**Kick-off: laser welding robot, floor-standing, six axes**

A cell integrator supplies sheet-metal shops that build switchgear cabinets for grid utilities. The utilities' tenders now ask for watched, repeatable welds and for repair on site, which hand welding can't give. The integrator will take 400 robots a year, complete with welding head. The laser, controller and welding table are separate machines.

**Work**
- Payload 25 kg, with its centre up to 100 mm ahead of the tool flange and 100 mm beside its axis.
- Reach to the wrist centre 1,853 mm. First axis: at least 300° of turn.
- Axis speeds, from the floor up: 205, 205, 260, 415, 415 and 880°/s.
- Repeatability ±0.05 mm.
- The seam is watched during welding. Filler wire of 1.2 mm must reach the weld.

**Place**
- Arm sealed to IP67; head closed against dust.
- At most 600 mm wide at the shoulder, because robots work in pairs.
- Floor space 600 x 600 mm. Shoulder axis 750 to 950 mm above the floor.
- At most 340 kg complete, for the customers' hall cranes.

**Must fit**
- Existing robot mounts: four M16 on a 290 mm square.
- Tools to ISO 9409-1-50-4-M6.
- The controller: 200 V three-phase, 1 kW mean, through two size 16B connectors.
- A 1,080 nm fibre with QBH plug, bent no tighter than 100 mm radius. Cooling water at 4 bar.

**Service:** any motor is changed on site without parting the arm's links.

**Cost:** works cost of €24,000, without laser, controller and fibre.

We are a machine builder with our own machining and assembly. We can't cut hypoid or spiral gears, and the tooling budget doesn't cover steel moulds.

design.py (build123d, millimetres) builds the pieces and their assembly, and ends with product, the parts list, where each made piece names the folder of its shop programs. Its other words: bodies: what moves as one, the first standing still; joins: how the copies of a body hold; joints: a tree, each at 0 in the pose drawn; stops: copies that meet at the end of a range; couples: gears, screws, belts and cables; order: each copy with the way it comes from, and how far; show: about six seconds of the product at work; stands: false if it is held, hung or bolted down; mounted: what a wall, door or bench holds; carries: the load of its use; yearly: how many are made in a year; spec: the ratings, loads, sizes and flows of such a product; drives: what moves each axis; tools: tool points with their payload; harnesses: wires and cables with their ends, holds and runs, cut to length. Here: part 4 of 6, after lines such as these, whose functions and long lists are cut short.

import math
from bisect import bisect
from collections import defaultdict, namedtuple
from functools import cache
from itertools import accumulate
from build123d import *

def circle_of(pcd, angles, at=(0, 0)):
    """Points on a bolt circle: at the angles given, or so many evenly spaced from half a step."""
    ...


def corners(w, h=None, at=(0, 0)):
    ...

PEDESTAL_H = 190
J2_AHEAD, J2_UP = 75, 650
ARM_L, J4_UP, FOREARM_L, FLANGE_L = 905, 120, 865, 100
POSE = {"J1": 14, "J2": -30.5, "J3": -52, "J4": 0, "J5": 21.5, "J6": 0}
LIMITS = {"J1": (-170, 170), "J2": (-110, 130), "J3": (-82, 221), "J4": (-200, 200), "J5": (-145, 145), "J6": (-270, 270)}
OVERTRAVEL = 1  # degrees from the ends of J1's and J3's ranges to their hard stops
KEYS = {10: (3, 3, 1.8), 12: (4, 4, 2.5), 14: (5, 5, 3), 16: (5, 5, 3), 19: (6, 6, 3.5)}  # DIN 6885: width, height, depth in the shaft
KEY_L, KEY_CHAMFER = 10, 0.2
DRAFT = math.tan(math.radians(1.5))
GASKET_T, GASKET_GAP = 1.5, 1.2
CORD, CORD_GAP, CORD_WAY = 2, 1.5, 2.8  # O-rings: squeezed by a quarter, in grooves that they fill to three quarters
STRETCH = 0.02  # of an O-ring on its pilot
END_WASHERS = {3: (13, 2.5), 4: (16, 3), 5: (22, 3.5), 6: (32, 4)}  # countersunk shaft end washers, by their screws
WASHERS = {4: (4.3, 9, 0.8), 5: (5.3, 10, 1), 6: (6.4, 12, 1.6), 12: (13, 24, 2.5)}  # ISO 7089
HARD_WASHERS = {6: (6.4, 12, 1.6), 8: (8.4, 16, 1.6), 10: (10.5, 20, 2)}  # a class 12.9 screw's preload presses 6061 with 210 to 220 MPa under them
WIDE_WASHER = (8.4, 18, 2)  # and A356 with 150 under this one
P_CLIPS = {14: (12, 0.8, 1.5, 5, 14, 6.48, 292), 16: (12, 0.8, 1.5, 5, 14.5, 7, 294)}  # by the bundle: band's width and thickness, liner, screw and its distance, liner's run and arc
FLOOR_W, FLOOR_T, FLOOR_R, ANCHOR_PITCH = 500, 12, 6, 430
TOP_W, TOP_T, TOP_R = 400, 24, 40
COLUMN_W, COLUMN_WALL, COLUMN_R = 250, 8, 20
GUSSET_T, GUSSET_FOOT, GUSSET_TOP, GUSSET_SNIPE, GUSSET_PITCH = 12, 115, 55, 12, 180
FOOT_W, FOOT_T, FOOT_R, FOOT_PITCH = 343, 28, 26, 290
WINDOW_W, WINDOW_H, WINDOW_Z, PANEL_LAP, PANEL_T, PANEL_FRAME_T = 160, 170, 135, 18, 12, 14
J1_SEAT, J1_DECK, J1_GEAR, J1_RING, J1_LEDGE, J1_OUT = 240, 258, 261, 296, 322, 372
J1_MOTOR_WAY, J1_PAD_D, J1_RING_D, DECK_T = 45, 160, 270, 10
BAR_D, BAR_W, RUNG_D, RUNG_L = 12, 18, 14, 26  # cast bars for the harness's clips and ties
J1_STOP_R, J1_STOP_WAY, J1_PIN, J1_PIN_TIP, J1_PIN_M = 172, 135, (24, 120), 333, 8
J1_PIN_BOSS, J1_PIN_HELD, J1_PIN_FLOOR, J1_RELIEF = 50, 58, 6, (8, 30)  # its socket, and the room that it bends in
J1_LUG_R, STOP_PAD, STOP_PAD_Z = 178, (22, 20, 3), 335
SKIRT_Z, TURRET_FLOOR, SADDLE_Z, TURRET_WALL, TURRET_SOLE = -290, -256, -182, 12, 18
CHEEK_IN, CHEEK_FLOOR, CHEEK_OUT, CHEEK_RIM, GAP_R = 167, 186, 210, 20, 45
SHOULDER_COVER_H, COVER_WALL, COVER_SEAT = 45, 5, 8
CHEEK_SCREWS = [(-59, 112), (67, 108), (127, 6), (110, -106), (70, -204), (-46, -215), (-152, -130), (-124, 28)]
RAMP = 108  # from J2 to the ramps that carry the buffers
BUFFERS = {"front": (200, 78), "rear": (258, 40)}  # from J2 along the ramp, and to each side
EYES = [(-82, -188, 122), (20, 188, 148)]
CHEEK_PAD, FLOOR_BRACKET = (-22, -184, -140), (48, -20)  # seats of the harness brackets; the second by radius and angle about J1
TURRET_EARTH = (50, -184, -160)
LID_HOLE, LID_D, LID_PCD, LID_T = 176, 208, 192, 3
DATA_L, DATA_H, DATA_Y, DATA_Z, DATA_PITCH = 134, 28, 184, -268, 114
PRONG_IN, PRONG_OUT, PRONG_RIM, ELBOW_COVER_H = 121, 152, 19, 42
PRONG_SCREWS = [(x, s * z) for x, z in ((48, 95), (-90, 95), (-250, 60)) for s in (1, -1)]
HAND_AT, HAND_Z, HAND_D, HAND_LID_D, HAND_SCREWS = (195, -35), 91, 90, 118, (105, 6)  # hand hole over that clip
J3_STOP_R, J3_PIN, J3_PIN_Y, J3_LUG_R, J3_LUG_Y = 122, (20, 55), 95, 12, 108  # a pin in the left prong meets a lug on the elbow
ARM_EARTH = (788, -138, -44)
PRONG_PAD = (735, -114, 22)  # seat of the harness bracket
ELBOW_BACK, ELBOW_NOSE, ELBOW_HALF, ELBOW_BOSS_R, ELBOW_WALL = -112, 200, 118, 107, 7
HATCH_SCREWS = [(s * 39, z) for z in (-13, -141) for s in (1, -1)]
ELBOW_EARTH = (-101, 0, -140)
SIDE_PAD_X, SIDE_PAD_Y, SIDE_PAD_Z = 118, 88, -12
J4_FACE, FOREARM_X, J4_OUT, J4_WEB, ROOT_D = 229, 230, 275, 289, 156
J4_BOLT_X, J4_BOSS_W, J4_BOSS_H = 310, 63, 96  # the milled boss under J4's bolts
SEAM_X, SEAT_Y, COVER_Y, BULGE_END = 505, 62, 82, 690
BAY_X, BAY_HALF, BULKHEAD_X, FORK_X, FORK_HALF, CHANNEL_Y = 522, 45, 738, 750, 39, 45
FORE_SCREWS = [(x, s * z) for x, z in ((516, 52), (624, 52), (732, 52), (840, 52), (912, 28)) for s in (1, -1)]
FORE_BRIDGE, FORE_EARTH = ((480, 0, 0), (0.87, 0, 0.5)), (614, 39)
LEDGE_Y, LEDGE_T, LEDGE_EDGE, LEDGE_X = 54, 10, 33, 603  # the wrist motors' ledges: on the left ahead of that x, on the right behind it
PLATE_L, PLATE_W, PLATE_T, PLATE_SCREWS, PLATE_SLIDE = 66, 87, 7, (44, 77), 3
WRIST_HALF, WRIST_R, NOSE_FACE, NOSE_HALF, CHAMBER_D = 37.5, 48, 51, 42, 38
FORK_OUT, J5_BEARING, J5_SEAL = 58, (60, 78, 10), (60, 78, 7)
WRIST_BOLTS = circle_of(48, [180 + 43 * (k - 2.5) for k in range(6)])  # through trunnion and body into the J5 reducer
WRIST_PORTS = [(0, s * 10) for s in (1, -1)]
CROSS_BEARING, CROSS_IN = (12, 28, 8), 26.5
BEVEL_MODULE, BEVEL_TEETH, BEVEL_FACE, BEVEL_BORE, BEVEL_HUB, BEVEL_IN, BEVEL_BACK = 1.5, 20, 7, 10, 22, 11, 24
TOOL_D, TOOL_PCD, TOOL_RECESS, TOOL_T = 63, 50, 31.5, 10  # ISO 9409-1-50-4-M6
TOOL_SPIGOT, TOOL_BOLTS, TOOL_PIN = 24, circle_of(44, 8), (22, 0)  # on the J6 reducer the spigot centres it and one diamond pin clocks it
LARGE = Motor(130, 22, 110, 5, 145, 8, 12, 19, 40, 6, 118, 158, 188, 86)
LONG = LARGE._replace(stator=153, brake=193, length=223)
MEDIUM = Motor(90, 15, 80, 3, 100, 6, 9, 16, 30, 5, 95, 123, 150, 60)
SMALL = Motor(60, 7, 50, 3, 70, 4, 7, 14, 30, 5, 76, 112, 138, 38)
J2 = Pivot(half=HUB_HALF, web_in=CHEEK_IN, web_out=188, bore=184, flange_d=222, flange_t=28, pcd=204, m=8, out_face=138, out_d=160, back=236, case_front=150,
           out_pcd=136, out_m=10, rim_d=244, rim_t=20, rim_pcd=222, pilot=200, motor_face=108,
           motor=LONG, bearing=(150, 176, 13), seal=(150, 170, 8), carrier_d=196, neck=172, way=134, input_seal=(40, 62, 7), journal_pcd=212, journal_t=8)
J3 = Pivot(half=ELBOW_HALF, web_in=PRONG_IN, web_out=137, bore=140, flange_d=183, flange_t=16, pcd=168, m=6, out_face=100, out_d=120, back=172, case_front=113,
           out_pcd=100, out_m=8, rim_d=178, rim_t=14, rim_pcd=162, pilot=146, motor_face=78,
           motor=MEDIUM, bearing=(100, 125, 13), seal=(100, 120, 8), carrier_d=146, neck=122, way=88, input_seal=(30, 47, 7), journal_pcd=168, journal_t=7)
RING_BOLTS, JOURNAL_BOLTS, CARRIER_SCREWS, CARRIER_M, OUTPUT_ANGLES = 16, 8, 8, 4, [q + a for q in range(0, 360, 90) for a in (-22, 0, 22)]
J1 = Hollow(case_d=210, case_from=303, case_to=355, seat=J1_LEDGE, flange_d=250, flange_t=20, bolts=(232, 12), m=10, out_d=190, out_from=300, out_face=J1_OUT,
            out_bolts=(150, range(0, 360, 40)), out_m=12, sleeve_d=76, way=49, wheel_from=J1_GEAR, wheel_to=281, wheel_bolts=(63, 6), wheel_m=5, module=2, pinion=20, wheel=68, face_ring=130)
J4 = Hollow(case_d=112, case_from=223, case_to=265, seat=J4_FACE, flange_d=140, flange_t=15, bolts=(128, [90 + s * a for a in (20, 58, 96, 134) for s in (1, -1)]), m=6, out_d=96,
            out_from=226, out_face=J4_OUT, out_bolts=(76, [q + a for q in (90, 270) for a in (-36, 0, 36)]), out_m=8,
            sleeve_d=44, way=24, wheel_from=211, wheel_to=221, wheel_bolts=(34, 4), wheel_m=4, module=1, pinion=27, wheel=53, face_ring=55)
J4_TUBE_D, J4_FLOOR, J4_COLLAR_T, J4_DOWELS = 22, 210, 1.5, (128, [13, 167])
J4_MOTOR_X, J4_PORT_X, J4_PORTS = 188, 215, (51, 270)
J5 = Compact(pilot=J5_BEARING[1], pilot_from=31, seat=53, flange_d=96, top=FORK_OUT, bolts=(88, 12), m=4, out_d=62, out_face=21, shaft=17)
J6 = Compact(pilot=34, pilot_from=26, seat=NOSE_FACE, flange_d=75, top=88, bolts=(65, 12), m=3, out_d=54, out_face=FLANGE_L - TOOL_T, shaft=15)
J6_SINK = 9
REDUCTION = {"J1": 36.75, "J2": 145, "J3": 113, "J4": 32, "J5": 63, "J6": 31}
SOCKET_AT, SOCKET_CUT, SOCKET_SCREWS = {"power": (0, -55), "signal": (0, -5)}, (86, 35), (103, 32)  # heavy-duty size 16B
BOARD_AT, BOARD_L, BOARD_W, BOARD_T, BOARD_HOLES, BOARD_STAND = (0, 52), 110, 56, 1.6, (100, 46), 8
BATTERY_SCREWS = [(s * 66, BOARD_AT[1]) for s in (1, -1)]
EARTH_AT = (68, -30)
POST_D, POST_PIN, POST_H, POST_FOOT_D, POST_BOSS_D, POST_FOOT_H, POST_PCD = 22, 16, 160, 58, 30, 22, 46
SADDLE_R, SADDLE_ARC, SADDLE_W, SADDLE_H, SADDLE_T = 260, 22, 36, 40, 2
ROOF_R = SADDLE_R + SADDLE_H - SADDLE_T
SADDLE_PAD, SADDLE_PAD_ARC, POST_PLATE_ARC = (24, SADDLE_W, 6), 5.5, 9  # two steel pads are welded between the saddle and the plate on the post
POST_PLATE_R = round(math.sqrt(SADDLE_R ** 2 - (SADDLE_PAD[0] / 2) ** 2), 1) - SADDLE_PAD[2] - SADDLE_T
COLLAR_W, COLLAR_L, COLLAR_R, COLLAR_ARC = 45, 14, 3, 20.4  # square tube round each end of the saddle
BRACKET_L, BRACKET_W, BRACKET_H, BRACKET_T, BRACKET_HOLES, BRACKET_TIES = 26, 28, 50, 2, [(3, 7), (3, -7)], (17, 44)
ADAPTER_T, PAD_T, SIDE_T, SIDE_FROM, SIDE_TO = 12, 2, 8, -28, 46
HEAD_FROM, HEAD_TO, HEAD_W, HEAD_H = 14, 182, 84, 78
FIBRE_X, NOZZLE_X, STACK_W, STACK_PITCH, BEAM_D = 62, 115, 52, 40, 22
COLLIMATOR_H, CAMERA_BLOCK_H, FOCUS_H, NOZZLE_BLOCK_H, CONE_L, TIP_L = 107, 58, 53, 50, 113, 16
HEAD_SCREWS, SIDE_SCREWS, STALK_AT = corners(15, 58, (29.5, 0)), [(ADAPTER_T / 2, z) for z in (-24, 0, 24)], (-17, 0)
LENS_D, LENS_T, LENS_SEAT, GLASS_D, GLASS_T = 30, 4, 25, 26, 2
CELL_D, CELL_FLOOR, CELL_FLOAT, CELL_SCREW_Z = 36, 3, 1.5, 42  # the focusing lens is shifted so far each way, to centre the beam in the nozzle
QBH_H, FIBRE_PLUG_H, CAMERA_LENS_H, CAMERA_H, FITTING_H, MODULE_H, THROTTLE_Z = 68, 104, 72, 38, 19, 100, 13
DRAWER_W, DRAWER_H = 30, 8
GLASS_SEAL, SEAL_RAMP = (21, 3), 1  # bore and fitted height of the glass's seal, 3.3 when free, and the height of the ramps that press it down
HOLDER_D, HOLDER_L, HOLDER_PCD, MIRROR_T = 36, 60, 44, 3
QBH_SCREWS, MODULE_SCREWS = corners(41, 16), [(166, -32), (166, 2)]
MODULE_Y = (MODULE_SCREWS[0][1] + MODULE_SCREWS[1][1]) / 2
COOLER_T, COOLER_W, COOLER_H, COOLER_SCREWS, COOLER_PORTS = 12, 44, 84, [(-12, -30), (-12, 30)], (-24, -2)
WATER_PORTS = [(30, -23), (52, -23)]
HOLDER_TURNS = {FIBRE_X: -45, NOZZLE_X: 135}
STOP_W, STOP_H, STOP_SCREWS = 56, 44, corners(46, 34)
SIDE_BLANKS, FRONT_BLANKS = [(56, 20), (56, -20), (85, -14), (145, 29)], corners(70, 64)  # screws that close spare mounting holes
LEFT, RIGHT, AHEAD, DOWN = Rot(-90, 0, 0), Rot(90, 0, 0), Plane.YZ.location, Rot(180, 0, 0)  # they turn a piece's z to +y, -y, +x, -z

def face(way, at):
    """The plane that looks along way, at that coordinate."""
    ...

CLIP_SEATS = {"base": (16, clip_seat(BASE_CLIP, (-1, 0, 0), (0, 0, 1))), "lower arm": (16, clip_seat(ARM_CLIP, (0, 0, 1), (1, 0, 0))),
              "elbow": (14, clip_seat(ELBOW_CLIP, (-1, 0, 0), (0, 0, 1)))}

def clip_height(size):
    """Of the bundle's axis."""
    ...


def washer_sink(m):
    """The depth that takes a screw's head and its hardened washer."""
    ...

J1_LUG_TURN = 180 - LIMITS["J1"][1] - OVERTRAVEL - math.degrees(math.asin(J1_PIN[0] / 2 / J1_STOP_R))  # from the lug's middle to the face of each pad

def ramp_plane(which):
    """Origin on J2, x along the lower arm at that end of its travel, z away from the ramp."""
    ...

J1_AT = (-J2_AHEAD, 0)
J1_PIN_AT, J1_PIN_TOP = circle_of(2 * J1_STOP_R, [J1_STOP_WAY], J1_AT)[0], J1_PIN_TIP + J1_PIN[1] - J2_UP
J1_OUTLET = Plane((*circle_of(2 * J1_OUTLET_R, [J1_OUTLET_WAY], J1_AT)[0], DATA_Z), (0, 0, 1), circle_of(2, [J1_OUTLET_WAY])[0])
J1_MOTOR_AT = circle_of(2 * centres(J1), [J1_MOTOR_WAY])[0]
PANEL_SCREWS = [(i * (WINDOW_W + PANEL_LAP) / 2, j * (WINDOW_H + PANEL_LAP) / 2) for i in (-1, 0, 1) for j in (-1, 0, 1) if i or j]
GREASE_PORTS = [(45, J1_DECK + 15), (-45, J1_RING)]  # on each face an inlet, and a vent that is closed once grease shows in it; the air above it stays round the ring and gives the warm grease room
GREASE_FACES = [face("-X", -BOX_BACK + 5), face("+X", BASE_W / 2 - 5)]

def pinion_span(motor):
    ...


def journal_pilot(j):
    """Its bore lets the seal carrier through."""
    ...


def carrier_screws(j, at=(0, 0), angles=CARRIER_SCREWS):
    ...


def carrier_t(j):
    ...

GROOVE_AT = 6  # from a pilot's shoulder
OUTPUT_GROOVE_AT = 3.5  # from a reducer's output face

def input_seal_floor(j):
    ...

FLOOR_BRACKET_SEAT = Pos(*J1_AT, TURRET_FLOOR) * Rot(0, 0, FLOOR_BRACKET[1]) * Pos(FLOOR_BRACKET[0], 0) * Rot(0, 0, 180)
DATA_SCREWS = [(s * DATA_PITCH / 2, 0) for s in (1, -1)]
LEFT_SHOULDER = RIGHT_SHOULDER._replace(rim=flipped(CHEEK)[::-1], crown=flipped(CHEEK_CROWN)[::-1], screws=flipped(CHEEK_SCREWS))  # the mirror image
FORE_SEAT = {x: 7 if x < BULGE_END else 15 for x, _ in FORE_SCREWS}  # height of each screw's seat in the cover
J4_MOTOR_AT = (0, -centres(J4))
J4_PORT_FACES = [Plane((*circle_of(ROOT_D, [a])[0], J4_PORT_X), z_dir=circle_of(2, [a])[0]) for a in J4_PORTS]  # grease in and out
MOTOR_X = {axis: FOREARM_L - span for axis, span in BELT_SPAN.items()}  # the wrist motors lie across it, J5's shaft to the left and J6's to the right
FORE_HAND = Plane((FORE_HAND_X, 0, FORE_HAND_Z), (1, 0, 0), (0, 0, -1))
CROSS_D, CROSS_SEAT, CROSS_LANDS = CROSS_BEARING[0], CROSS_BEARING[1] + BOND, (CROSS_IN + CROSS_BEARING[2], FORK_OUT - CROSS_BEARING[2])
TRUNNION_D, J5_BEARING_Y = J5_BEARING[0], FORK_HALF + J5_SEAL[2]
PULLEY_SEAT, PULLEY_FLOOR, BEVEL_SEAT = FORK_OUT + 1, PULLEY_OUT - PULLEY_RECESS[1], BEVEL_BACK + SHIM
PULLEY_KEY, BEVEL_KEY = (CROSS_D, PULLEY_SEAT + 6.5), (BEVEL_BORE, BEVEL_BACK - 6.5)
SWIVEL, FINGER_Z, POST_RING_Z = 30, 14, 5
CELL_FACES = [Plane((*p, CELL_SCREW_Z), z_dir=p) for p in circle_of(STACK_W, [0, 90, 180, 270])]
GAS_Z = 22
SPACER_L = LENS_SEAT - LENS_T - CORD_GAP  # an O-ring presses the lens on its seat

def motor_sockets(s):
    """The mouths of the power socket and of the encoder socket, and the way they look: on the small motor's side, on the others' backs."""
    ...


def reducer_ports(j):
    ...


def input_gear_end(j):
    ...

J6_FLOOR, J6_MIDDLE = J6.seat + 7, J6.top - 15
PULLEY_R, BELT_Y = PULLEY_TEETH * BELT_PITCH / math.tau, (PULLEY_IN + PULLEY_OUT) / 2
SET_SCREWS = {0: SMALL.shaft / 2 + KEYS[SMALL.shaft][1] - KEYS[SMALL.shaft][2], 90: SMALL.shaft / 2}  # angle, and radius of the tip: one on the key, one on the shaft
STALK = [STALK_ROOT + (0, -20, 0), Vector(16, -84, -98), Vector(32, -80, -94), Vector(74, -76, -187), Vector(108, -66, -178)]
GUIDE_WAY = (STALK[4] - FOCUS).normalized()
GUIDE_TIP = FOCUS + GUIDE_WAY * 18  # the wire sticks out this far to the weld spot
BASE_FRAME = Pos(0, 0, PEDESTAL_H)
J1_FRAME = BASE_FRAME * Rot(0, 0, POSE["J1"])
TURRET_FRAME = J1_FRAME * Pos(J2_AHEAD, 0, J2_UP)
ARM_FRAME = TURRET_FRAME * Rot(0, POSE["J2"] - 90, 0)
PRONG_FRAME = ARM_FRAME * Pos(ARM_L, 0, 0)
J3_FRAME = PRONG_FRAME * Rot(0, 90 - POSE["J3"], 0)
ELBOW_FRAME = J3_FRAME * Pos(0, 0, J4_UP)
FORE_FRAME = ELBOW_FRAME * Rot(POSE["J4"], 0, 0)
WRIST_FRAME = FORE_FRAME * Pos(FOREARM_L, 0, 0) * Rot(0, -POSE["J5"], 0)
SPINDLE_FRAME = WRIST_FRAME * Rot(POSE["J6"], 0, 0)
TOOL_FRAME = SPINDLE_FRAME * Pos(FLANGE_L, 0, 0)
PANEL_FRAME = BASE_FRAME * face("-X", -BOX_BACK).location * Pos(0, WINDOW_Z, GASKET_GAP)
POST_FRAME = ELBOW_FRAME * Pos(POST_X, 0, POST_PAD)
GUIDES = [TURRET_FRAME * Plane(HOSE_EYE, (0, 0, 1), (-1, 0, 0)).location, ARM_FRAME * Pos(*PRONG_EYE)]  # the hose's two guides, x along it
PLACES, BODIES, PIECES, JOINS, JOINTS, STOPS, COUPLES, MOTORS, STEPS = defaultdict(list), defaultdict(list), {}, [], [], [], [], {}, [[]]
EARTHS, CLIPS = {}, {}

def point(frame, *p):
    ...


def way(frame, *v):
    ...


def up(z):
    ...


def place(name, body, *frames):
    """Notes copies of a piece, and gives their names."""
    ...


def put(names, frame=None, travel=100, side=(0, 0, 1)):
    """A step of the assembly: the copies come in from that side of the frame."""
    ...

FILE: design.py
def fit(name, body, frame, travel=100, side=(0, 0, 1)):
    return put(place(name, body, frame), frame if STEPS[-1] else None, travel, side)


def screws(body, frame, points, m, length, travel=40, bright=False):
    """Class 12.9, or zinc-plated 8.8 on covers; every screw is set with medium thread locker."""
    name = f"{'Cover screw' if bright else 'Screw'} M{m}x{length}"
    PIECES[name] = {"bought": f"ISO4762 M{m}x{length}", **({"finish": "zinc steel"} if bright else {})}
    return put(place(name, body, *[frame * Pos(*p) for p in points]), frame, length + travel)


def on_washers(body, frame, points, m, length, travel=40):
    PIECES[f"Washer M{m}"] = {"bought": f"ISO7089 M{m}"}
    put(place(f"Washer M{m}", body, *[frame * Pos(*p) for p in points]), frame, length + travel)
    screws(body, frame * up(WASHERS[m][2]), points, m, length, travel)


def on_hard_washers(body, frame, points, m, length, travel=40):
    put(place(f"Hardened washer M{m}", body, *[frame * Pos(*p) for p in points]), frame, length + travel)
    screws(body, frame * up(HARD_WASHERS[m][2]), points, m, length, travel)


def p_clip(hold, body, frame, size, travel):
    """Its screw is tightened once the bundle lies in it."""
    _, t, _, m, reach, *_ = P_CLIPS[size]
    names = [place(f"P-clip {size} {part}", body, frame)[0] for part in ("band", "liner")]
    put(names, frame, travel)
    on_washers(body, frame * up(2 * t + 0.2), [(reach, 0)], m, 12, travel)
    STEPS[-1][-2] = {"put": STEPS[-1][-2]["put"], "path": [way(frame, 4, 0, 1), way(frame, 0, 0, travel)]}  # the washer slips in under the loop
    CLIPS[hold] = {"by": names[1], "at": point(frame, 0, 0, clip_height(size)), "along": way(frame, 0, 1, 0)}


def set_screw(body, tip):
    fit("Set screw M4x8", body, tip * up(8), 40)


def end_screw(body, frame, m, length=12):
    """Washer and screw that clamp a gear or pulley on the end of its shaft; retaining compound takes the play out of its key."""
    PIECES[f"Countersunk screw M{m}x{length}"] = {"bought": f"ISO10642 M{m}x{length}"}
    fit(f"End washer M{m}", body, frame, 60)
    fit(f"Countersunk screw M{m}x{length}", body, frame * up(END_WASHERS[m][1]), 50)


def earth_screw(body, frame, length):
    fit("Earth lock washer", body, frame, 60)
    EARTHS[body] = screws(body, frame * up(0.8), [(0, 0)], 4, length), frame * up(0.8)


def o_ring(body, frame, bore, side=1):
    PIECES[f"O ring {bore:g}"] = {"bought": f"ORING {bore:g}x{CORD}"}
    return fit(f"O ring {bore:g}", body, frame, 60, (0, 0, side))


def pilot_ring(body, frame, d, side=-1):
    """Stretched into the groove of a pilot of that diameter, and drawn so."""
    root = d - 2 * CORD_GAP
    ring = o_ring(body, frame, root, side)
    PIECES[f"O ring {root:g}"] = {"bought": f"ORING {round(root * (1 - STRETCH))}x{CORD}"}
    return ring


def face_ring(body, floor, d):
    """On the floor of a seat of that diameter."""
    o_ring(body, floor * up(CORD_GAP / 2), d - 2 * CORD)


def bench():
    """What follows is built aside, until lift()."""
    STEPS.append([])


def lift(name, frame, travel, side=(0, 0, 1)):
    steps = STEPS.pop()
    STEPS[-1].append({"group": name, "steps": steps})
    put([f"@{name}"], frame, travel, side)


def join(how, a, *others):
    JOINS.extend([a, b, how] for b in others)


def hinge(name, on, moves, frame, **more):
    limits = {"range": [v - POSE[name] for v in LIMITS[name]]} if name in LIMITS else {}
    JOINTS.append({"name": name, "type": "hinge", "on": on, "moves": moves, "at": point(frame, 0, 0, 0), "axis": way(frame), **limits, **more})


def couple(follows, drive, ratio, a, b, **more):
    COUPLES.append({"follows": follows, "drive": drive, "ratio": ratio, "between": [a, b], **more})


def bearing(name, shaft, housing, frame, travel=60, side=(0, 0, 1)):
    names = place(f"{name} outer ring", housing, frame) + place(f"{name} inner ring", shaft, frame)
    put(names, frame, travel, side)
    return names


def bonded_bearing(name, shaft, housing, seat, frame, side=1):
    """Pushed to its shoulder; the glue is retaining compound, which lets go when it is warmed."""
    join("glue", seat, bearing(name, shaft, housing, frame, side=(0, 0, side))[0])


def motor(axis, size, on, frame, spin=0):
    """Starts a bench group with that axis's motor, and gives the frame of its shaft."""
    bench()
    shaft, name = frame * Rot(0, 0, spin), {LARGE: "Large", LONG: "Long", MEDIUM: "Medium", SMALL: "Small"}[size]
    names = [place(f"{name} motor {part}", on, frame)[0] for part in ("stator", "brake", "encoder")] + place(f"{name} motor rotor", f"{axis} motor", shaft)
    put(names)
    MOTORS[axis] = (size, frame, *names)
    hinge(f"{axis} motor", on, f"{axis} motor", frame)
    return shaft


def close_with(name, gasket_name, body, frame, points, m, length, seat, gasket_frame=None):
    put(place(gasket_name, body, frame if gasket_frame is None else gasket_frame), frame, 80)
    fit(name, body, frame * up(GASKET_GAP), 120)
    screws(body, frame * up(GASKET_GAP + seat), points, m, length, bright=True)


def hard_stops(axis, pin, *others):
    STOPS.extend({"joint": axis, "at": end + s * OVERTRAVEL - POSE[axis], "between": [pin, other]} for end, s, other in zip(LIMITS[axis], (-1, 1), others))


def grease_plugs(body, frame, points):
    put(place("Grease plug", body, *[frame * Pos(*p, -1) for p in points]), frame, 40)


def hollow_reducer(axis, j, on, moves, frame, out_frame, spin):
    """Bolts the centre gear to the reducer's input and lowers both over the cable tube."""
    bench()
    wheel = frame * Rot(0, 0, spin)
    case, output, sleeve = place(f"{axis} reducer case", on, frame) + place(f"{axis} reducer output", moves, out_frame) + place(f"{axis} reducer input", f"{axis} input", wheel)
    put([case, output, sleeve])
    if j is J1:
        pilot_ring(on, frame * up(j.seat - GROOVE_AT), j.case_d)
    else:
        o_ring(on, frame * up(j.seat - CORD_GAP / 2), j.case_d, -1)
    pilot_ring(moves, out_frame * up(j.out_face - OUTPUT_GROOVE_AT), j.out_d, 1)
    gear = fit(f"{axis} centre gear", f"{axis} input", wheel, 60, (0, 0, -1))
    screws(f"{axis} input", wheel * up(j.wheel_from + j.wheel_m + 0.5) * DOWN, circle_of(*j.wheel_bolts), j.wheel_m, 25 if j is J1 else 12)
    lift(f"{axis} reducer", frame, 200)
    hinge(axis, on, moves, frame * up(j.seat + 10))
    hinge(f"{axis} input", on, f"{axis} input", frame * up(j.seat + 10))
    couple(f"{axis} input", axis, -REDUCTION[axis], sleeve, output, unit=True)
    couple(f"{axis} motor", f"{axis} input", -j.wheel / j.pinion, f"{axis} pinion-1", gear)


def fit_pedestal():
    floor = fit("Floor plate", "base", Pos())
    column = fit("Column", "base", up(FLOOR_T), 200)
    gussets = place("Gusset", "base", *[Rot(0, 0, a) * Pos(COLUMN_W / 2, s * GUSSET_PITCH / 2 + GUSSET_T / 2, FLOOR_T) * RIGHT for a in range(0, 360, 90) for s in (1, -1)])
    put(gussets, Pos(), 200)
    top = fit("Top plate", "base", up(PEDESTAL_H - TOP_T))
    join("weld", column, floor, top, *gussets)  # MAG fillets of 6
    join("weld", floor, *gussets)
    join("weld", top, *gussets)
    put(place("Anchor", "base", *[Pos(*p, FLOOR_T) for p in corners(ANCHOR_PITCH)]), Pos(), 60)


def fit_base():
    bench()
    base = fit("Base", "base", BASE_FRAME)
    join("press", fit("J1 cable tube", "base", BASE_FRAME, 200), base)
    seat = BASE_FRAME * Pos(*J1_MOTOR_AT, J1_SEAT) * Rot(0, 0, J1_MOTOR_WAY + 90)
    face_ring("base", seat * up(LARGE.pilot_h + CORD_GAP) * DOWN, LARGE.pilot)
    shaft = motor("J1", LARGE, "base", seat, 90)
    fit("J1 pinion", "J1 motor", shaft, 60)
    end_screw("J1 motor", shaft * up(pinion_span(LARGE)[1]), 6, 16)
    lift("J1 drive", seat, 320, (0, 0, -1))
    screws("base", seat * up(-LARGE.flange) * DOWN, circle_of(LARGE.pcd, 4), LARGE.m, 20, 230)
    hollow_reducer("J1", J1, "base", "turret", BASE_FRAME, J1_FRAME, J1_MOTOR_WAY + 180 / J1.wheel)
    screws("base", BASE_FRAME * up(J1.seat + J1.flange_t), circle_of(*J1.bolts), J1.m, 35)
    for plane in GREASE_FACES:
        grease_plugs("base", BASE_FRAME * plane.location, GREASE_PORTS)
    for s in (1, -1):
        flank = Rot(0, 0, J1_STOP_WAY + 180 + s * J1_LUG_TURN) * Pos(J1_LUG_R - STOP_PAD[0] / 2, -s * STOP_PAD[2], STOP_PAD_Z) * Rot(-s * math.degrees(math.atan2(1, DRAFT)), 0, 0)
        join("glue", base, fit("J1 stop pad", "base", BASE_FRAME * flank * Pos(0, -s * STOP_PAD[1] / 2), 12))
    lift("base", BASE_FRAME, 100)  # on flange sealant, as are the seal carriers, the J4 gear housing and the wrist body's joints; all plugs take thread sealant
    screws("base", BASE_FRAME * up(FOOT_T - 2), corners(FOOT_PITCH), 16, 50)


def fit_turret():
    face_ring("turret", J1_FRAME * up(J1_OUT), J1.face_ring)
    bench()
    turret = fit("Turret", "turret", TURRET_FRAME)
    pin = fit("J1 stop pin", "turret", TURRET_FRAME * Pos(*J1_PIN_AT, J1_PIN_TOP - J1_PIN[1]), 110, (0, 0, -1))
    on_hard_washers("turret", TURRET_FRAME * up(J1_PIN_TOP + J1_PIN_FLOOR), [J1_PIN_AT], J1_PIN_M, 20)
    hard_stops("J1", pin, "J1 stop pad-1", "J1 stop pad-2")
    lift("turret", TURRET_FRAME, 100)
    on_washers("turret", TURRET_FRAME * up(TURRET_FLOOR), circle_of(*J1.out_bolts, J1_AT), J1.out_m, 40, 90)
    join("press", fit("Lip seal 45x62", "turret", TURRET_FRAME * Pos(*J1_AT, TURRET_FLOOR - 0.5) * DOWN, 100, (0, 0, -1)), turret)
    join("press", fit("J1 tube liner", "base", BASE_FRAME, 300), "J1 cable tube-1")
    fit("Harness bracket", "turret", TURRET_FRAME * FLOOR_BRACKET_SEAT, 100)
    screws("turret", TURRET_FRAME * FLOOR_BRACKET_SEAT * up(BRACKET_T), BRACKET_HOLES, 4, 8, 90)
    for which, (along, aside) in BUFFERS.items():
        ramp = TURRET_FRAME * ramp_plane(which).location
        pads = place("Buffer", "turret", *[ramp * Pos(along, s * aside, -RAMP) for s in (1, -1)])
        put(pads, ramp, 40)
        join("glue", turret, *pads)
    put(place("Eye bolt", "turret", *[TURRET_FRAME * Pos(*p) for p in EYES]), TURRET_FRAME, 40)
    fit("Outlet plug", "turret", TURRET_FRAME * J1_OUTLET.location * up(-1), 30)
    put(place("Hose guide", "turret", GUIDES[0]) + place("Guide bush", "turret", GUIDES[0]), GUIDES[0], 30)
    plate = TURRET_FRAME * Pos(-J2_AHEAD, -DATA_Y, DATA_Z) * RIGHT
    fit("Data plate", "turret", plate, 50)
    screws("turret", plate * up(2), DATA_SCREWS, 6, 12, bright=True)


def fit_pivot(axis, j, on, moves, link, link_frame, still, turning, comes, lengths):
    """J2 and J3. lengths: of the rim, case, output, input gear, motor and journal screws."""
    left, right, s = turning * LEFT, turning * RIGHT, j.motor
    bench()
    link = fit(link, moves, link_frame)
    if j is J2:
        pin = fit("J3 stop pin", moves, link_frame * Pos(ARM_L - J3_STOP_R, J3_PIN_Y) * LEFT, 70)
        join("press", link, pin)
        hard_stops("J3", pin, *["Elbow housing-1"] * 2)
    bench()
    flange = fit(f"{axis} drive flange", moves, left)
    pilot_ring(moves, left * up(j.half - j.rim_t - GROOVE_AT), j.pilot)
    join("press", fit("Lip seal {}x{}".format(*j.input_seal), moves, left * up(input_seal_floor(j)), 60), flange)
    face_ring(moves, left * up(j.out_face - CORD_GAP), j.input_seal[1] + 4 * CORD)
    lift(f"{axis} sealed flange", left, 80)
    on_hard_washers(moves, left * up(j.half - washer_sink(j.m)), circle_of(j.rim_pcd, RING_BOLTS), j.m, lengths[0])
    lift(moves, still, 450, comes)
    bench()
    case, output = place(f"{axis} reducer case", on, still * LEFT) + place(f"{axis} reducer output", moves, left)
    put([case, output])
    pilot_ring(on, still * LEFT * up(j.web_out - GROOVE_AT), j.bore)
    pilot_ring(moves, left * up(j.out_face + OUTPUT_GROOVE_AT), j.out_d)
    grease_plugs(moves, left * up(j.back), reducer_ports(j))
    lift(f"{axis} reducer", left, 120)
    screws(on, still * LEFT * up(j.web_out + j.flange_t), circle_of(j.pcd, RING_BOLTS), j.m, lengths[1])
    on_hard_washers(moves, left * up(j.motor_face + washer_sink(j.out_m)) * DOWN, circle_of(j.out_pcd, OUTPUT_ANGLES), j.out_m, lengths[2], 2 * j.half)
    seat = motor(axis, s, moves, left * up(j.motor_face) * Rot(0, 0, 90 * (j is J2)))
    gear = fit(f"{axis} reducer input gear", f"{axis} motor", seat, 60)
    fit(f"Sealing washer M{s.end_m}", f"{axis} motor", seat * up(input_gear_end(j)), 30)
    screws(f"{axis} motor", seat * up(input_gear_end(j) + 1), [(0, 0)], s.end_m, lengths[3])
    lift(f"{axis} drive", right, 3 * j.half)
    screws(moves, seat * up(-s.flange) * DOWN, circle_of(s.pcd, 4), s.m, lengths[4], 2 * j.half)
    bench()
    carrier = fit(f"{axis} seal carrier", moves, right)
    outer, _ = bearing(f"{axis} bearing", on, moves, right * up(j.half - carrier_t(j)), 40, (0, 0, -1))
    join("press", carrier, outer, fit("Lip seal {}x{}".format(*j.seal), moves, right * up(j.half) * DOWN, 40, (0, 0, -1)))
    lift(f"{axis} sealed carrier", right, 100)
    screws(moves, right * up(j.half - CARRIER_M - 0.2), carrier_screws(j), CARRIER_M, 25, 60)
    bench()
    fit(f"{axis} journal", on, still * RIGHT)
    pilot_ring(on, still * RIGHT * up(j.web_out - GROOVE_AT), journal_pilot(j))
    lift(f"{axis} right journal", right, 100)
    screws(on, still * RIGHT * up(j.web_out + j.journal_t), circle_of(j.journal_pcd, JOURNAL_BOLTS), 6, lengths[5])
    sense = 1 if j is J2 else -1  # J2 counts forward, J3 upward
    hinge(axis, on, moves, left if sense > 0 else right)
    couple(f"{axis} motor", axis, sense * (REDUCTION[axis] - 1), gear, output, unit=True)  # the motor rides on the output


def fit_j4():
    axis, turning = ELBOW_FRAME * AHEAD, FORE_FRAME * AHEAD
    first, second = circle_of(*J4_DOWELS)
    dowels = place("Dowel 6x14", "elbow", axis * Pos(*first, ELBOW_NOSE - 8)) + place("Diamond pin 6", "elbow", axis * Pos(*second, ELBOW_NOSE))
    put(dowels, axis, 30)
    join("press", "Elbow housing-1", dowels[0])
    join("glue", "Elbow housing-1", dowels[1])
    bench()
    housing = fit("J4 gear housing", "elbow", axis)
    join("press", fit("J4 cable tube", "elbow", axis, 60), housing)
    join("press", fit("J4 tube liner", "elbow", axis, 110), "J4 cable tube-1")
    seat = axis * Pos(*J4_MOTOR_AT, J4_MOTOR_X) * Rot(0, 0, 180)
    face_ring("elbow", seat * up(SMALL.pilot_h + CORD_GAP) * DOWN, SMALL.pilot)
    shaft = motor("J4", SMALL, "elbow", seat, -90)
    fit("J4 pinion", "J4 motor", shaft, 40)
    end_screw("J4 motor", shaft * up(pinion_span(SMALL)[1]), SMALL.end_m)
    lift("J4 motor and pinion", seat, 60, (0, 0, -1))
    screws("elbow", seat * up(-SMALL.flange) * DOWN, circle_of(SMALL.pcd, 4), 4, 14, 140)
    for plane in J4_PORT_FACES:
        grease_plugs("elbow", axis * plane.location, [(0, 0)])
    hollow_reducer("J4", J4, "elbow", "forearm", axis, turning, -90 + 180 / J4.wheel)
    lift("J4 drive", axis, 160)
    screws("elbow", axis * up(J4.seat + J4.flange_t), circle_of(*J4.bolts), J4.m, 55)
    bench()
    forearm = fit("Forearm", "forearm", FORE_FRAME)
    join("press", fit("Lip seal 22x47", "forearm", turning * up(J4_OUT + CORD_GAP + 7.5) * DOWN, 80), forearm)
    face_ring("forearm", turning * up(J4_OUT + CORD_GAP) * DOWN, J4.face_ring)
    lift("forearm", turning, 100)
    for p in sorted(circle_of(*J4.out_bolts), key=lambda p: -p[1]):  # through the hand hole
        STEPS[-1].append({"put": place("Wide washer M8", "forearm", turning * Pos(*p, J4_BOLT_X)), "path": [way(FORE_FRAME, 20, 0, 0), way(FORE_FRAME, 0, 0, -150)]})
    screws("forearm", turning * up(J4_BOLT_X + WIDE_WASHER[2]), circle_of(*J4.out_bolts), J4.out_m, 55, FOREARM_L - J4_BOLT_X + 40)
    put(place("Access plug", "forearm", *[turning * Pos(*p, FORK_X - 1) for p in circle_of(*J4.out_bolts)]), turning, 190)


def press_key(body, frame, shaft, d, z, side):
    key, = place(f"Key {KEYS[d][0]}x{KEY_L}", body, frame * face("+X", d / 2 - KEYS[d][2]).location * Pos(0, z) * Rot(0, 0, 90))
    STEPS[-1].append({"put": [key], "path": [way(frame, 4, 0, 0), way(frame, 0, 0, 40 * side)]})
    join("press", shaft, key)


def fit_bevel(body, frame, shaft):
    fit("Shim 10x16", body, frame * up(BEVEL_BACK), 40, (0, 0, -1))
    press_key(body, frame, shaft, *BEVEL_KEY, -1)
    gear = fit("Bevel gear", body, frame, 40, (0, 0, -1))
    end_screw(body, frame * up(BEVEL_IN) * DOWN, 3, 10)
    return gear


def wrist_reducer(axis, j, on, moves, still, turning, shaft):
    """Starts a bench group with that axis's reducer."""
    bench()
    names = [place(f"{axis} reducer {part}", *where)[0] for part, *where in (("case", on, still), ("output", moves, turning), ("input", f"{axis} shaft", shaft))]
    put(names)
    pilot_ring(on, still * up(j.seat - GROOVE_AT), j.pilot)
    hinge(f"{axis} shaft", on, f"{axis} shaft", still * up(j.seat))
    couple(f"{axis} shaft", axis, REDUCTION[axis] * (1 if j is J5 else -1), names[2], names[1], unit=True)  # J5 counts about the right side


def fit_wrist():
    left, right, nose, tool = WRIST_FRAME * LEFT, WRIST_FRAME * RIGHT, WRIST_FRAME * AHEAD, SPINDLE_FRAME * AHEAD
    fork, cross = FORE_FRAME * Pos(FOREARM_L, 0, 0), "J6 cross shaft"
    join("press", "Forearm-1", fit("Lip seal 60x78", "forearm", fork * RIGHT * up(FORK_HALF), 60))
    bench()
    fit("Wrist body", "wrist", left)
    grease_plugs("wrist", left * face("-X", -WRIST_R).location, WRIST_PORTS)
    lift("wrist body", FORE_FRAME, 150, (1, 0, 0))
    wrist_reducer("J5", J5, "forearm", "wrist", fork * LEFT, left, fork * LEFT)
    pilot_ring("wrist", left * up(J5.out_face + OUTPUT_GROOVE_AT), J5.out_d)
    press_key("J5 shaft", fork * LEFT, "J5 reducer input-1", *PULLEY_KEY, 1)
    lift("J5 reducer", left, 80)
    screws("forearm", fork * LEFT * up(J5.top), circle_of(*J5.bolts), J5.m, 12)
    shaft = fork * RIGHT
    bench()
    trunnion = fit("Right trunnion", "wrist", right)
    outer, inner = bearing("J5 bearing", "wrist", "forearm", right * up(J5_BEARING_Y), side=(0, 0, -1))
    join("press", trunnion, inner)
    pilot_ring("wrist", right * up(WRIST_HALF - GROOVE_AT), CHAMBER_D)
    bonded_bearing("Bearing 6001", cross, "wrist", trunnion, right * up(CROSS_IN), -1)  # both have lip seals
    fit("Cross shaft", cross, shaft, 80, (0, 0, -1))
    fit("Cross shaft spacer", cross, shaft, 50)
    bonded_bearing("Bearing 6001", cross, "wrist", trunnion, right * up(CROSS_LANDS[1]))
    fit("Shim 12x18x1", cross, shaft * up(FORK_OUT), 30)
    press_key(cross, shaft, "Cross shaft-1", *PULLEY_KEY, 1)
    driver = fit_bevel(cross, shaft, "Cross shaft-1")
    lift("right trunnion", right, 100)
    join("glue", "Forearm-1", outer)  # where it comes to lie: the reducer's bearings locate the axis
    screws("wrist", right * up(FORK_OUT), WRIST_BOLTS, 6, 90)
    meshed = nose * Rot(0, 0, POSE["J5"] + 180 / BEVEL_TEETH)
    wrist_reducer("J6", J6, "wrist", "tool", nose, tool, meshed)
    driven = fit_bevel("J6 shaft", meshed, "J6 reducer input-1")
    lift("J6 reducer", nose, 80)
    screws("wrist", nose * up(J6.top - J6_SINK), circle_of(*J6.bolts), J6.m, 35)
    bench()
    flange = fit("Tool flange", "tool", tool)
    join("glue", flange, fit("Diamond pin 4", "tool", tool * Pos(*TOOL_PIN, J6.out_face) * DOWN, 30))
    lift("tool flange", tool, 40)
    screws("tool", tool * up(FLANGE_L - 4.2), TOOL_BOLTS, 4, 12)
    hinge("J5", "forearm", "wrist", right)
    hinge("J6", "wrist", "tool", nose * up(J6_MIDDLE))
    hinge(cross, "wrist", cross, right * up(sum(CROSS_LANDS) / 2))
    couple(cross, "J6 shaft", -1, driver, driven)
    fit_belt_drive("J5", LEFT, "J5 shaft", 180)
    fit_belt_drive("J6", RIGHT, cross, 0)


def fit_belt_drive(axis, side, shaft, turn):
    """The motor is turned so that its sockets look into the gap between the two motors."""
    wrist, frame, body = FORE_FRAME * Pos(FOREARM_L, 0, 0) * side, FORE_FRAME * Pos(MOTOR_X[axis], 0, 0) * side, f"{axis} motor"
    driven = fit("Wrist pulley", shaft, wrist, 40)
    end_screw(shaft, wrist * up(PULLEY_FLOOR), 4)
    seat = frame * up(LEDGE_Y)
    motor(axis, SMALL, "forearm", seat * Rot(0, 0, turn), turn)
    fit("Wrist motor plate", "forearm", seat, 50)
    screws("forearm", seat * up(-SMALL.flange) * DOWN, circle_of(SMALL.pcd, 4), SMALL.m, 14, 140)
    driver = fit("Motor pulley", body, frame, 50)
    for angle, r in SET_SCREWS.items():
        set_screw(body, frame * Rot(0, 0, angle) * Pos(r, 0, BELT_Y) * AHEAD)
    lift(f"{axis} drive", frame, 180)
    on_washers("forearm", seat * up(PLATE_T), corners(*PLATE_SCREWS), 4, 16)
    belt, = place(f"{axis} belt", "forearm", frame)
    STEPS[-1].append({"put": [belt], "in_place": "wound"})
    COUPLES.append({"follows": body, "drive": shaft, "between": [driver, driven], "belt": belt})


BOARD_FRAME = PANEL_FRAME * Pos(*BOARD_AT, -BOARD_STAND) * DOWN


def fit_panel():
    for body, frame, pad, turn in (("turret", TURRET_FRAME, CHEEK_PAD, 0), ("lower arm", ARM_FRAME, PRONG_PAD, 90)):
        foot = frame * Pos(*pad) * RIGHT * Rot(0, 0, turn)
        fit("Harness bracket", body, foot, 80)
        screws(body, foot * up(BRACKET_T), BRACKET_HOLES, 4, 10)
    for link, frame in (("base", BASE_FRAME), ("lower arm", ARM_FRAME), ("elbow", ELBOW_FRAME)):
        size, seat = CLIP_SEATS[link]
        p_clip(link, link, frame * seat.location, size, 200)
    earth_screw("turret", TURRET_FRAME * Pos(*TURRET_EARTH) * RIGHT, 8)
    earth_screw("lower arm", ARM_FRAME * Pos(*ARM_EARTH) * RIGHT, 8)
    earth_screw("elbow", ELBOW_FRAME * Pos(*ELBOW_EARTH) * face("-X", 0).location, 8)
    earth_screw("forearm", FORE_FRAME * Pos(FORE_EARTH[0], LEDGE_Y, FORE_EARTH[1]) * LEFT, 8)
    fit("Panel gasket", "base", PANEL_FRAME * up(-GASKET_GAP), 40)
    bench()
    outside = PANEL_FRAME * up(PANEL_T)
    fit("Connector panel", "base", PANEL_FRAME)
    for kind, at in SOCKET_AT.items():
        fit(f"{kind.title()} socket", "base", outside * Pos(*at), 40)
        screws("base", outside * up(4), corners(*SOCKET_SCREWS, at), 4, 10)
    fit("Battery box", "base", outside * Pos(*BOARD_AT), 40)
    screws("base", outside * up(4), BATTERY_SCREWS, 4, 10)
    put(place("Standoff", "base", *[PANEL_FRAME * Pos(*p) * DOWN for p in corners(*BOARD_HOLES, BOARD_AT)]), BOARD_FRAME, 30)
    fit("Encoder board", "base", BOARD_FRAME, 40)
    screws("base", BOARD_FRAME * up(BOARD_T), corners(*BOARD_HOLES), 3, 6)
    earth_screw("base", PANEL_FRAME * Pos(*EARTH_AT) * DOWN, 6)
    lift("panel", PANEL_FRAME, 100)
    screws("base", outside, PANEL_SCREWS, 5, 20)

def fit_covers():
    lid = TURRET_FRAME * Pos(*J1_AT, SADDLE_Z - 4)
    for name, z in (("Lid gasket", 0), ("Turret lid", GASKET_GAP)):  # slid in under the hub from the front
        STEPS[-1].append({"put": place(name, "turret", lid * up(z)), "path": [way(lid, 0, 0, 20), way(lid, 400, 0, 0)]})
    screws("turret", lid * up(GASKET_GAP + LID_T), circle_of(LID_PCD, 8), 4, 10, bright=True)
    STEPS[-1][-1] = {"put": STEPS[-1][-1]["put"], "path": [way(lid, 0, 0, 25), way(lid, 400, 0, 0)]}
    close_with("Right shoulder cover", "Shoulder gasket", "turret", TURRET_FRAME * RIGHT * up(CHEEK_OUT), CHEEK_SCREWS, 5, 20, COVER_SEAT)
    left = TURRET_FRAME * LEFT * up(CHEEK_OUT)
    close_with("Left shoulder cover", "Shoulder gasket", "turret", left, LEFT_SHOULDER.screws, 5, 20, COVER_SEAT, left * up(GASKET_T) * DOWN)
    for side in (LEFT, RIGHT):
        close_with("Elbow cover", "Elbow gasket", "lower arm", PRONG_FRAME * side * up(PRONG_OUT), PRONG_SCREWS, 5, 20, COVER_SEAT)
        seat = FORE_FRAME * side * up(SEAT_Y)
        close_with("Forearm cover", "Forearm gasket", "forearm", seat, [p for p in FORE_SCREWS if p[0] < BULGE_END], 4, 16, min(FORE_SEAT.values()))
        screws("forearm", seat * up(GASKET_GAP + max(FORE_SEAT.values())), [p for p in FORE_SCREWS if p[0] > BULGE_END], 4, 25, bright=True)
    close_with("Hand lid", "Hand lid gasket", "lower arm", ARM_FRAME * Pos(*HAND_AT, HAND_Z), circle_of(*HAND_SCREWS), 4, 10, LID_T)
    close_with("Forearm hand cover", "Hand lid gasket", "forearm", FORE_FRAME * FORE_HAND.location, circle_of(*HAND_SCREWS), 4, 10, LID_T)
    close_with("Rear cover", "Rear gasket", "elbow", ELBOW_FRAME * face("-X", ELBOW_BACK).location, HATCH_SCREWS, 5, 20, COVER_SEAT)
    port = ELBOW_FRAME * Pos(SIDE_PAD_X, 2 - SIDE_PAD_Y, SIDE_PAD_Z) * RIGHT
    fit("Sealing ring", "elbow", port, 20)
    fit("Screw plug", "elbow", port * up(1), 20)


def fit_post():
    put(place("Hose guide", "lower arm", GUIDES[1]) + place("Guide bush", "lower arm", GUIDES[1]), GUIDES[1], 30)
    bench()
    post, centre = fit("Hose post", "saddle", POST_FRAME), POST_FRAME * up(POST_H - SADDLE_R)
    plate, arch = [centre * Pos(0, SADDLE_W / 2) * RIGHT * Rot(0, 0, -arc) for arc in (POST_PLATE_ARC, SADDLE_ARC)]
    plate = put(place("Post plate", "saddle", plate), POST_FRAME, 60)
    join("weld", post, plate)  # TIG
    pads = [fit("Saddle pad", "saddle", centre * Rot(0, s * SADDLE_PAD_ARC, 0) * up(POST_PLATE_R + SADDLE_T), 30) for s in (1, -1)]
    join("weld", plate, *pads)
    bench()
    floor = put(place("Saddle floor", "saddle", arch))
    sides = place("Saddle side", "saddle", arch * up(-SADDLE_T), arch * up(SADDLE_W))
    put(sides, POST_FRAME, 60)
    roof = put(place("Saddle roof", "saddle", arch), POST_FRAME, 60)
    collars = [fit("Saddle collar", "saddle", centre * Rot(0, 0, turn) * Rot(0, COLLAR_ARC, 0) * Pos(-COLLAR_L / 2, 0, ROOF_R + 2 * SADDLE_T - COLLAR_W / 2) * AHEAD, 30) for turn in (0, 180)]
    join("weld", floor, *sides)
    join("weld", roof, *sides, *collars)
    lift("saddle", POST_FRAME, 60)
    join("weld", floor, *pads)
    ring = pilot_ring("saddle", POST_FRAME * up(POST_RING_Z), POST_PIN)
    foot = fit("Post foot", "elbow", POST_FRAME, 40, (0, 0, -1))
    finger = fit("Grooved pin 6x16", "saddle", POST_FRAME * up(FINGER_Z) * LEFT, 40)
    join("press", post, finger)
    lift("hose post", POST_FRAME, 60)
    for x, y in circle_of(POST_PCD, 4):  # in from the side, under the saddle
        screw = screws("elbow", POST_FRAME * up(6), [(x, y)], 5, 16)
        STEPS[-1][-1] = {"put": [screw], "path": [way(POST_FRAME, 0, 0, 40), way(POST_FRAME, 0, math.copysign(250, y), 0)]}
    hinge("saddle swivel", "elbow", "saddle", POST_FRAME * up(15), range=[-SWIVEL, SWIVEL], holds_by=[ring, foot])
    STOPS.extend({"joint": "saddle swivel", "at": s * SWIVEL, "between": [finger, foot]} for s in (-1, 1))


COLLIMATOR_FRAME = TOOL_FRAME * Pos(FIBRE_X, 0, HEAD_H / 2)
CAMERA_FRAME = TOOL_FRAME * Pos(NOZZLE_X, 0, HEAD_H / 2)
NOZZLE_FRAME = TOOL_FRAME * Pos(NOZZLE_X, 0, -HEAD_H / 2 - FOCUS_H - NOZZLE_BLOCK_H)
COOLER_FRAME = COLLIMATOR_FRAME * face("-X", -STACK_W / 2).location * Pos(0, 50)
MODULE_FRAME = TOOL_FRAME * Pos(MODULE_SCREWS[0][0], MODULE_Y, HEAD_H / 2)
GUIDE_FRAME = TOOL_FRAME * Plane(GUIDE_TIP, z_dir=GUIDE_WAY).location
THROTTLE_FRAME = NOZZLE_FRAME * face("+X", STACK_W / 2).location * Pos(0, GAS_Z)
FITTINGS = [*[COOLER_FRAME * face("-X", -COOLER_W / 2).location * Pos(u, COOLER_T / 2) for u in COOLER_PORTS], *[TOOL_FRAME * Pos(*p, -HEAD_H / 2) * DOWN for p in WATER_PORTS]]


def fit_drawer(name, top):
    bench()
    frame = top * up(-DRAWER_H)
    drawer = fit("Glass drawer", "tool", frame)
    fit("Cover glass", "tool", top * up(-GLASS_SEAL[1] - GLASS_T), 20)
    join("press", drawer, fit("Glass seal", "tool", top * up(-GLASS_SEAL[1]), 20))
    lift(name, frame, 60, (0, -1, 0))
    screws("tool", frame * face("-Y", -STACK_W / 2 - 5).location, [(0, -5)], 3, 10)


def fit_head():
    flange, side = TOOL_FRAME * AHEAD, TOOL_FRAME * RIGHT * up(HEAD_W / 2)
    join("press", fit("Dowel 6x14", "tool", flange * Pos(0, TOOL_PCD / 2, -7), 30), "Tool flange-1")
    fit("Head adapter", "tool", flange, 40)
    screws("tool", flange * up(ADAPTER_T - 6.5), circle_of(TOOL_PCD, 4), 6, 14)
    bench()
    mirror_block = fit("Mirror block", "tool", TOOL_FRAME)
    fit("Gallery plug", "tool", TOOL_FRAME * face("-X", HEAD_FROM).location * Pos(-WATER_PORTS[0][1], -20), 20)
    for name, (x, turn) in zip(("Fold mirror", "Beam splitter"), HOLDER_TURNS.items()):
        frame = TOOL_FRAME * Pos(x, HEAD_W / 2, 0) * LEFT * Rot(0, 0, turn)
        join("press", mirror_block, fit("Dowel 3x10", "tool", frame * Pos(HOLDER_PCD / 2, 0, -6), 30))
        bench()
        holder = fit("Mirror holder", "tool", frame)
        join("glue", fit(name, "tool", frame * face("+X", -MIRROR_T).location * Pos(0, -HEAD_W / 2), 40), holder)
        lift(name.lower(), frame, 80)
        screws("tool", frame * up(4), circle_of(HOLDER_PCD, 2), 3, 10)
    front = TOOL_FRAME * face("+X", HEAD_TO).location
    fit("Beam stop", "tool", front * up(-2), 20)
    screws("tool", front, STOP_SCREWS, 3, 8)
    for frame, points in ((front, FRONT_BLANKS), (side, SIDE_BLANKS)):
        screws("tool", frame * up(-3), points, 3, 6, bright=True)
    bench()
    fit("Collimator block", "tool", COLLIMATOR_FRAME)
    fit("Collimating lens", "tool", COLLIMATOR_FRAME * up(LENS_SEAT) * DOWN, 40)
    face_ring("tool", COLLIMATOR_FRAME * up(LENS_SEAT - LENS_T) * DOWN, LENS_D)
    fit("Lens spacer", "tool", COLLIMATOR_FRAME, 40, (0, 0, -1))
    lift("collimator", COLLIMATOR_FRAME, 40)
    screws("tool", COLLIMATOR_FRAME * up(30), corners(STACK_PITCH), 4, 40, 90)
    top = COLLIMATOR_FRAME * up(COLLIMATOR_H)
    socket = fit("Fibre socket", "tool", top, 40)
    screws("tool", top * up(6), QBH_SCREWS, 3, 12, 70)
    plug = fit("Fibre plug", "tool", top * up(QBH_H), 60)
    join("clamp", plug, socket)  # a bayonet, locked by the socket's ring
    fit_drawer("upper drawer", top)
    fit("Cooling block", "tool", COOLER_FRAME, 40)
    screws("tool", COOLER_FRAME * up(COOLER_T), [(-y, z) for y, z in COOLER_SCREWS], 4, 20)
    fit("Gallery plug", "tool", COOLER_FRAME * face("+Y", COOLER_H / 2).location * Pos(0, -COOLER_T / 2), 12)
    fit("Camera block", "tool", CAMERA_FRAME, 300)
    screws("tool", CAMERA_FRAME * up(30), corners(STACK_PITCH), 4, 40)
    fit("Camera lens", "tool", CAMERA_FRAME * up(CAMERA_BLOCK_H), 240)
    fit("Camera", "tool", CAMERA_FRAME * up(CAMERA_BLOCK_H + CAMERA_LENS_H), 180)
    fit("Monitor module", "tool", MODULE_FRAME, 60, (1, 0, 0))
    screws("tool", TOOL_FRAME * up(HEAD_H / 2 + 30), MODULE_SCREWS, 4, 40, 80)
    bench()
    focus = NOZZLE_FRAME * up(NOZZLE_BLOCK_H)
    fit("Focus block", "tool", focus)
    fit("Lens cell", "tool", focus * up(FOCUS_H - LENS_SEAT), 40)
    fit("Focusing lens", "tool", focus * up(FOCUS_H - LENS_SEAT), 40)
    face_ring("tool", focus * up(FOCUS_H - LENS_SEAT + LENS_T), LENS_D)
    fit("Lens spacer", "tool", focus * up(FOCUS_H - SPACER_L), 40)
    for plane in CELL_FACES:
        set_screw("tool", focus * plane.location * up((CELL_D - STACK_W) / 2))
    lift("focus unit", focus, 40, (0, 0, -1))
    fit("Nozzle block", "tool", NOZZLE_FRAME, 40, (0, 0, -1))
    screws("tool", focus * up(-8) * DOWN, corners(STACK_PITCH), 4, 70, 60)
    fit_drawer("lower drawer", focus)
    fit("Nozzle cone", "tool", NOZZLE_FRAME, 30, (0, 0, -1))
    fit("Nozzle tip", "tool", NOZZLE_FRAME * up(-CONE_L), 20, (0, 0, -1))
    for frame in FITTINGS:
        fit("Push in fitting", "tool", frame, 20)
    fit("Gas throttle", "tool", THROTTLE_FRAME, 20)
    fit("Insulating pad", "tool", side, 20)
    fit("Head side plate", "tool", side * up(PAD_T), 20)
    put(place("Insulating sleeve", "tool", *[side * Pos(*p, PAD_T + SIDE_T) for p in HEAD_SCREWS]), side, 20)
    screws("tool", side * up(PAD_T + SIDE_T + 1.5), HEAD_SCREWS, 6, 20)
    lift("welding head", side, 160)
    screws("tool", side * up(PAD_T + SIDE_T), SIDE_SCREWS, 5, 20)
    knob = Plane(STALK[1] + (STALK[1] - STALK[2]) * 0.6, z_dir=STALK[1] - STALK[2]).location
    put(place("Stalk", "tool", TOOL_FRAME) + place("Stalk knob", "tool", TOOL_FRAME * knob) + place("Stalk clamp", "tool", TOOL_FRAME), side, 60)
    join("clamp", fit("Wire guide", "tool", GUIDE_FRAME, 150), "Stalk clamp-1")


fit_pedestal()
fit_base()
fit_turret()
fit_pivot("J2", J2, "turret", "lower arm", "Lower arm", ARM_FRAME, TURRET_FRAME, ARM_FRAME, (0, 0, 1), (25, 40, 35, 45, 25, 20))
fit_pivot("J3", J3, "lower arm", "elbow", "Elbow housing", ELBOW_FRAME, PRONG_FRAME, J3_FRAME, (1, 0, 0), (16, 25, 30, 40, 20, 16))
fit_j4()
fit_panel()
fit_wrist()
fit_covers()
fit_post()
fit_head()


# ================================================================ wiring
# Each rail comes from the controller's cabinet, which is left out, through the two sockets in the base.
#   Motors, 200 V three-phase, one servo amplifier each, power socket, U V W PE: J1 10 A (peak 36), J2 13 A (peak 40), J3 7.5 A (peak 22), J4 to J6 3 A (peak 10).
#   Brakes, 24 V from the brake outputs, power socket, a pair each: 0.9 A on J1 and J2, 0.6 A on J3, 0.35 A on J4 to J6. Without current their springs hold.
#   Encoders, 5 V 1.2 A and six serial pairs, signal socket, then the encoder board with its fuse, then a screened cable each. The 6 V battery, fused too, keeps their counts.
#   The screens go by pin 6 to the board's plated corners, and by its standoffs to the earthed panel.
#   Earth: from the power socket's leading contact to a screw on the panel, and from there to a screw in each link; each motor has its own earth wire besides.
#   The stop buttons on cabinet and pendant open the amplifiers' contactors and the brake outputs.
#   Camera, 12 V 0.2 A, and head monitor, 24 V 0.1 A, come from the laser's cabinet through the process hose.
def end_at(copy, by, frame, at, out, row=None, **more):
    return {"on": copy, "by": by, "at": point(frame, *at), "out": way(frame, *out), **({"row": way(frame, *row)} if row else {}), **more}


def path(frame, *points):
    return [point(frame, *p) for p in points]


def hold_at(frame, at, along, tie=None):
    return {**({"tie": tie} if tie else {}), "at": point(frame, *at), "along": way(frame, *Vector(along).normalized())}


def on_bridge(copy, frame, bar, along, aside):
    return hold_at(frame, Vector(bar) + Vector(along) * RUNG_L / 2 + aside, along, copy)


def socket_end(kind, columns, rows):
    frame = PANEL_FRAME * Pos(*SOCKET_AT[kind], PANEL_T - 12)
    pins = {str(k + 1): point(frame, 7 * (k // rows - (columns - 1) / 2), 7 * (k % rows - (rows - 1) / 2), 0) for k in range(columns * rows)}
    return end_at(f"{kind.title()} socket-1", "spring", frame, (0, 0, 0), (0, 0, -1), (1, 0, 0), pins={**pins, "PE": point(frame, 38, 0, 0)})


MOTOR_LEADS = {LARGE: ("Mega-Fit 2x3", 1.5, 10, 1.5, 0.9), LONG: ("Mega-Fit 2x3", 2.5, 13, 1.5, 0.9), MEDIUM: ("Mini-Fit 2x3", 1, 7.5, 0.25, 0.6),
               SMALL: ("Micro-Fit 2x3", 0.5, 3, 0.25, 0.35)}  # plug, then mm2 and A of motor and brake
SLEEVES = "a numbered sleeve at each plug, in a colour for each axis"
WRIST_PINS = {"J5": 0, "J6": 6}  # pins before each axis's own in the two plug pairs behind the rear cover
WRIST_PLUGS = {"motors": ("Micro-Fit 2x7", (-38, -8, -9)), "encoders": ("Micro-Fit 2x6", (-38, -8, 4))}


def wire(net, a, b, mm2, colour, amps=0):
    return [net, a, b, f"{mm2} mm2 {colour} PTFE flex 600 V", amps]


def motor_wires(axis, a, before_a, b, before_b=0):
    _, mm2, amps, brake_mm2, brake_amps = MOTOR_LEADS[MOTORS[axis][0]]
    cores = [(f"{axis}_U", mm2, "red", amps), (f"{axis}_V", mm2, "white", amps), (f"{axis}_W", mm2, "black", amps), ("PE", mm2, "green-yellow"),
             (f"{axis}_BRAKE", brake_mm2, "yellow", brake_amps), (f"{axis}_BRAKE_0V", brake_mm2, "blue", brake_amps)]
    return [wire(net, f"{a}.{before_a + pin}", f"{b}.{before_b + pin}", *core) for pin, (net, *core) in enumerate(cores, 1)]


def encoder_cable(axis, a, before_a, b, before_b=0):
    cores = [("+5V", "red 0.34 mm2", 0.2), ("GND", "black 0.34 mm2", 0.2), ("VBAT", "orange", 0.01), (f"{axis}_A", "white", 0.02), (f"{axis}_B", "blue", 0.02), ("SCREEN", "grey", 0)]  # the last is the drain wire
    return {"kind": "4x0.14 + 2x0.34 screened robot cable, twisted pairs", "d": 4.8, "from": a, "to": b,
            "cores": [[net, str(before_a + pin), str(before_b + pin), colour, load] for pin, (net, colour, load) in enumerate(cores, 1)]}


def motor_ends(axis, **more):
    size, frame, _, brake, encoder, _ = MOTORS[axis]
    (a, b), out = motor_sockets(size)
    return {f"{axis} power": end_at(brake, MOTOR_LEADS[size][0], frame, a, out, (0, 1, 0), keyed=SLEEVES, **more),
            f"{axis} encoder": end_at(brake if size is SMALL else encoder, "Nano-Fit 2x3", frame, b, out, (0, 1, 0), keyed=SLEEVES, **more)}


def motor_branches(axis, start, power, encoder, power_way=(), encoder_way=()):
    return [{"via": [start, power, *power_way, f"{axis} power"], "cover": "braid"}, [start, encoder, *encoder_way, f"{axis} encoder"]]


def earth_end(body, frame, out):
    screw, seat = EARTHS[body]
    return {f"{body} earth": {**end_at(screw, "ring M4", seat, (0, 0, 0), (1, 0, 0), (0, 0, 1)), "out": way(frame, *out)}}


def wrist_plugs(mate, out):
    return {name: {"by": plug, "body": "elbow", "at": point(ELBOW_FRAME, *at), "out": way(ELBOW_FRAME, out, 0, 0), "row": way(ELBOW_FRAME, 0, 1, 0), "mates": f"{mate}.{name}"}
            for name, (plug, at) in WRIST_PLUGS.items()}
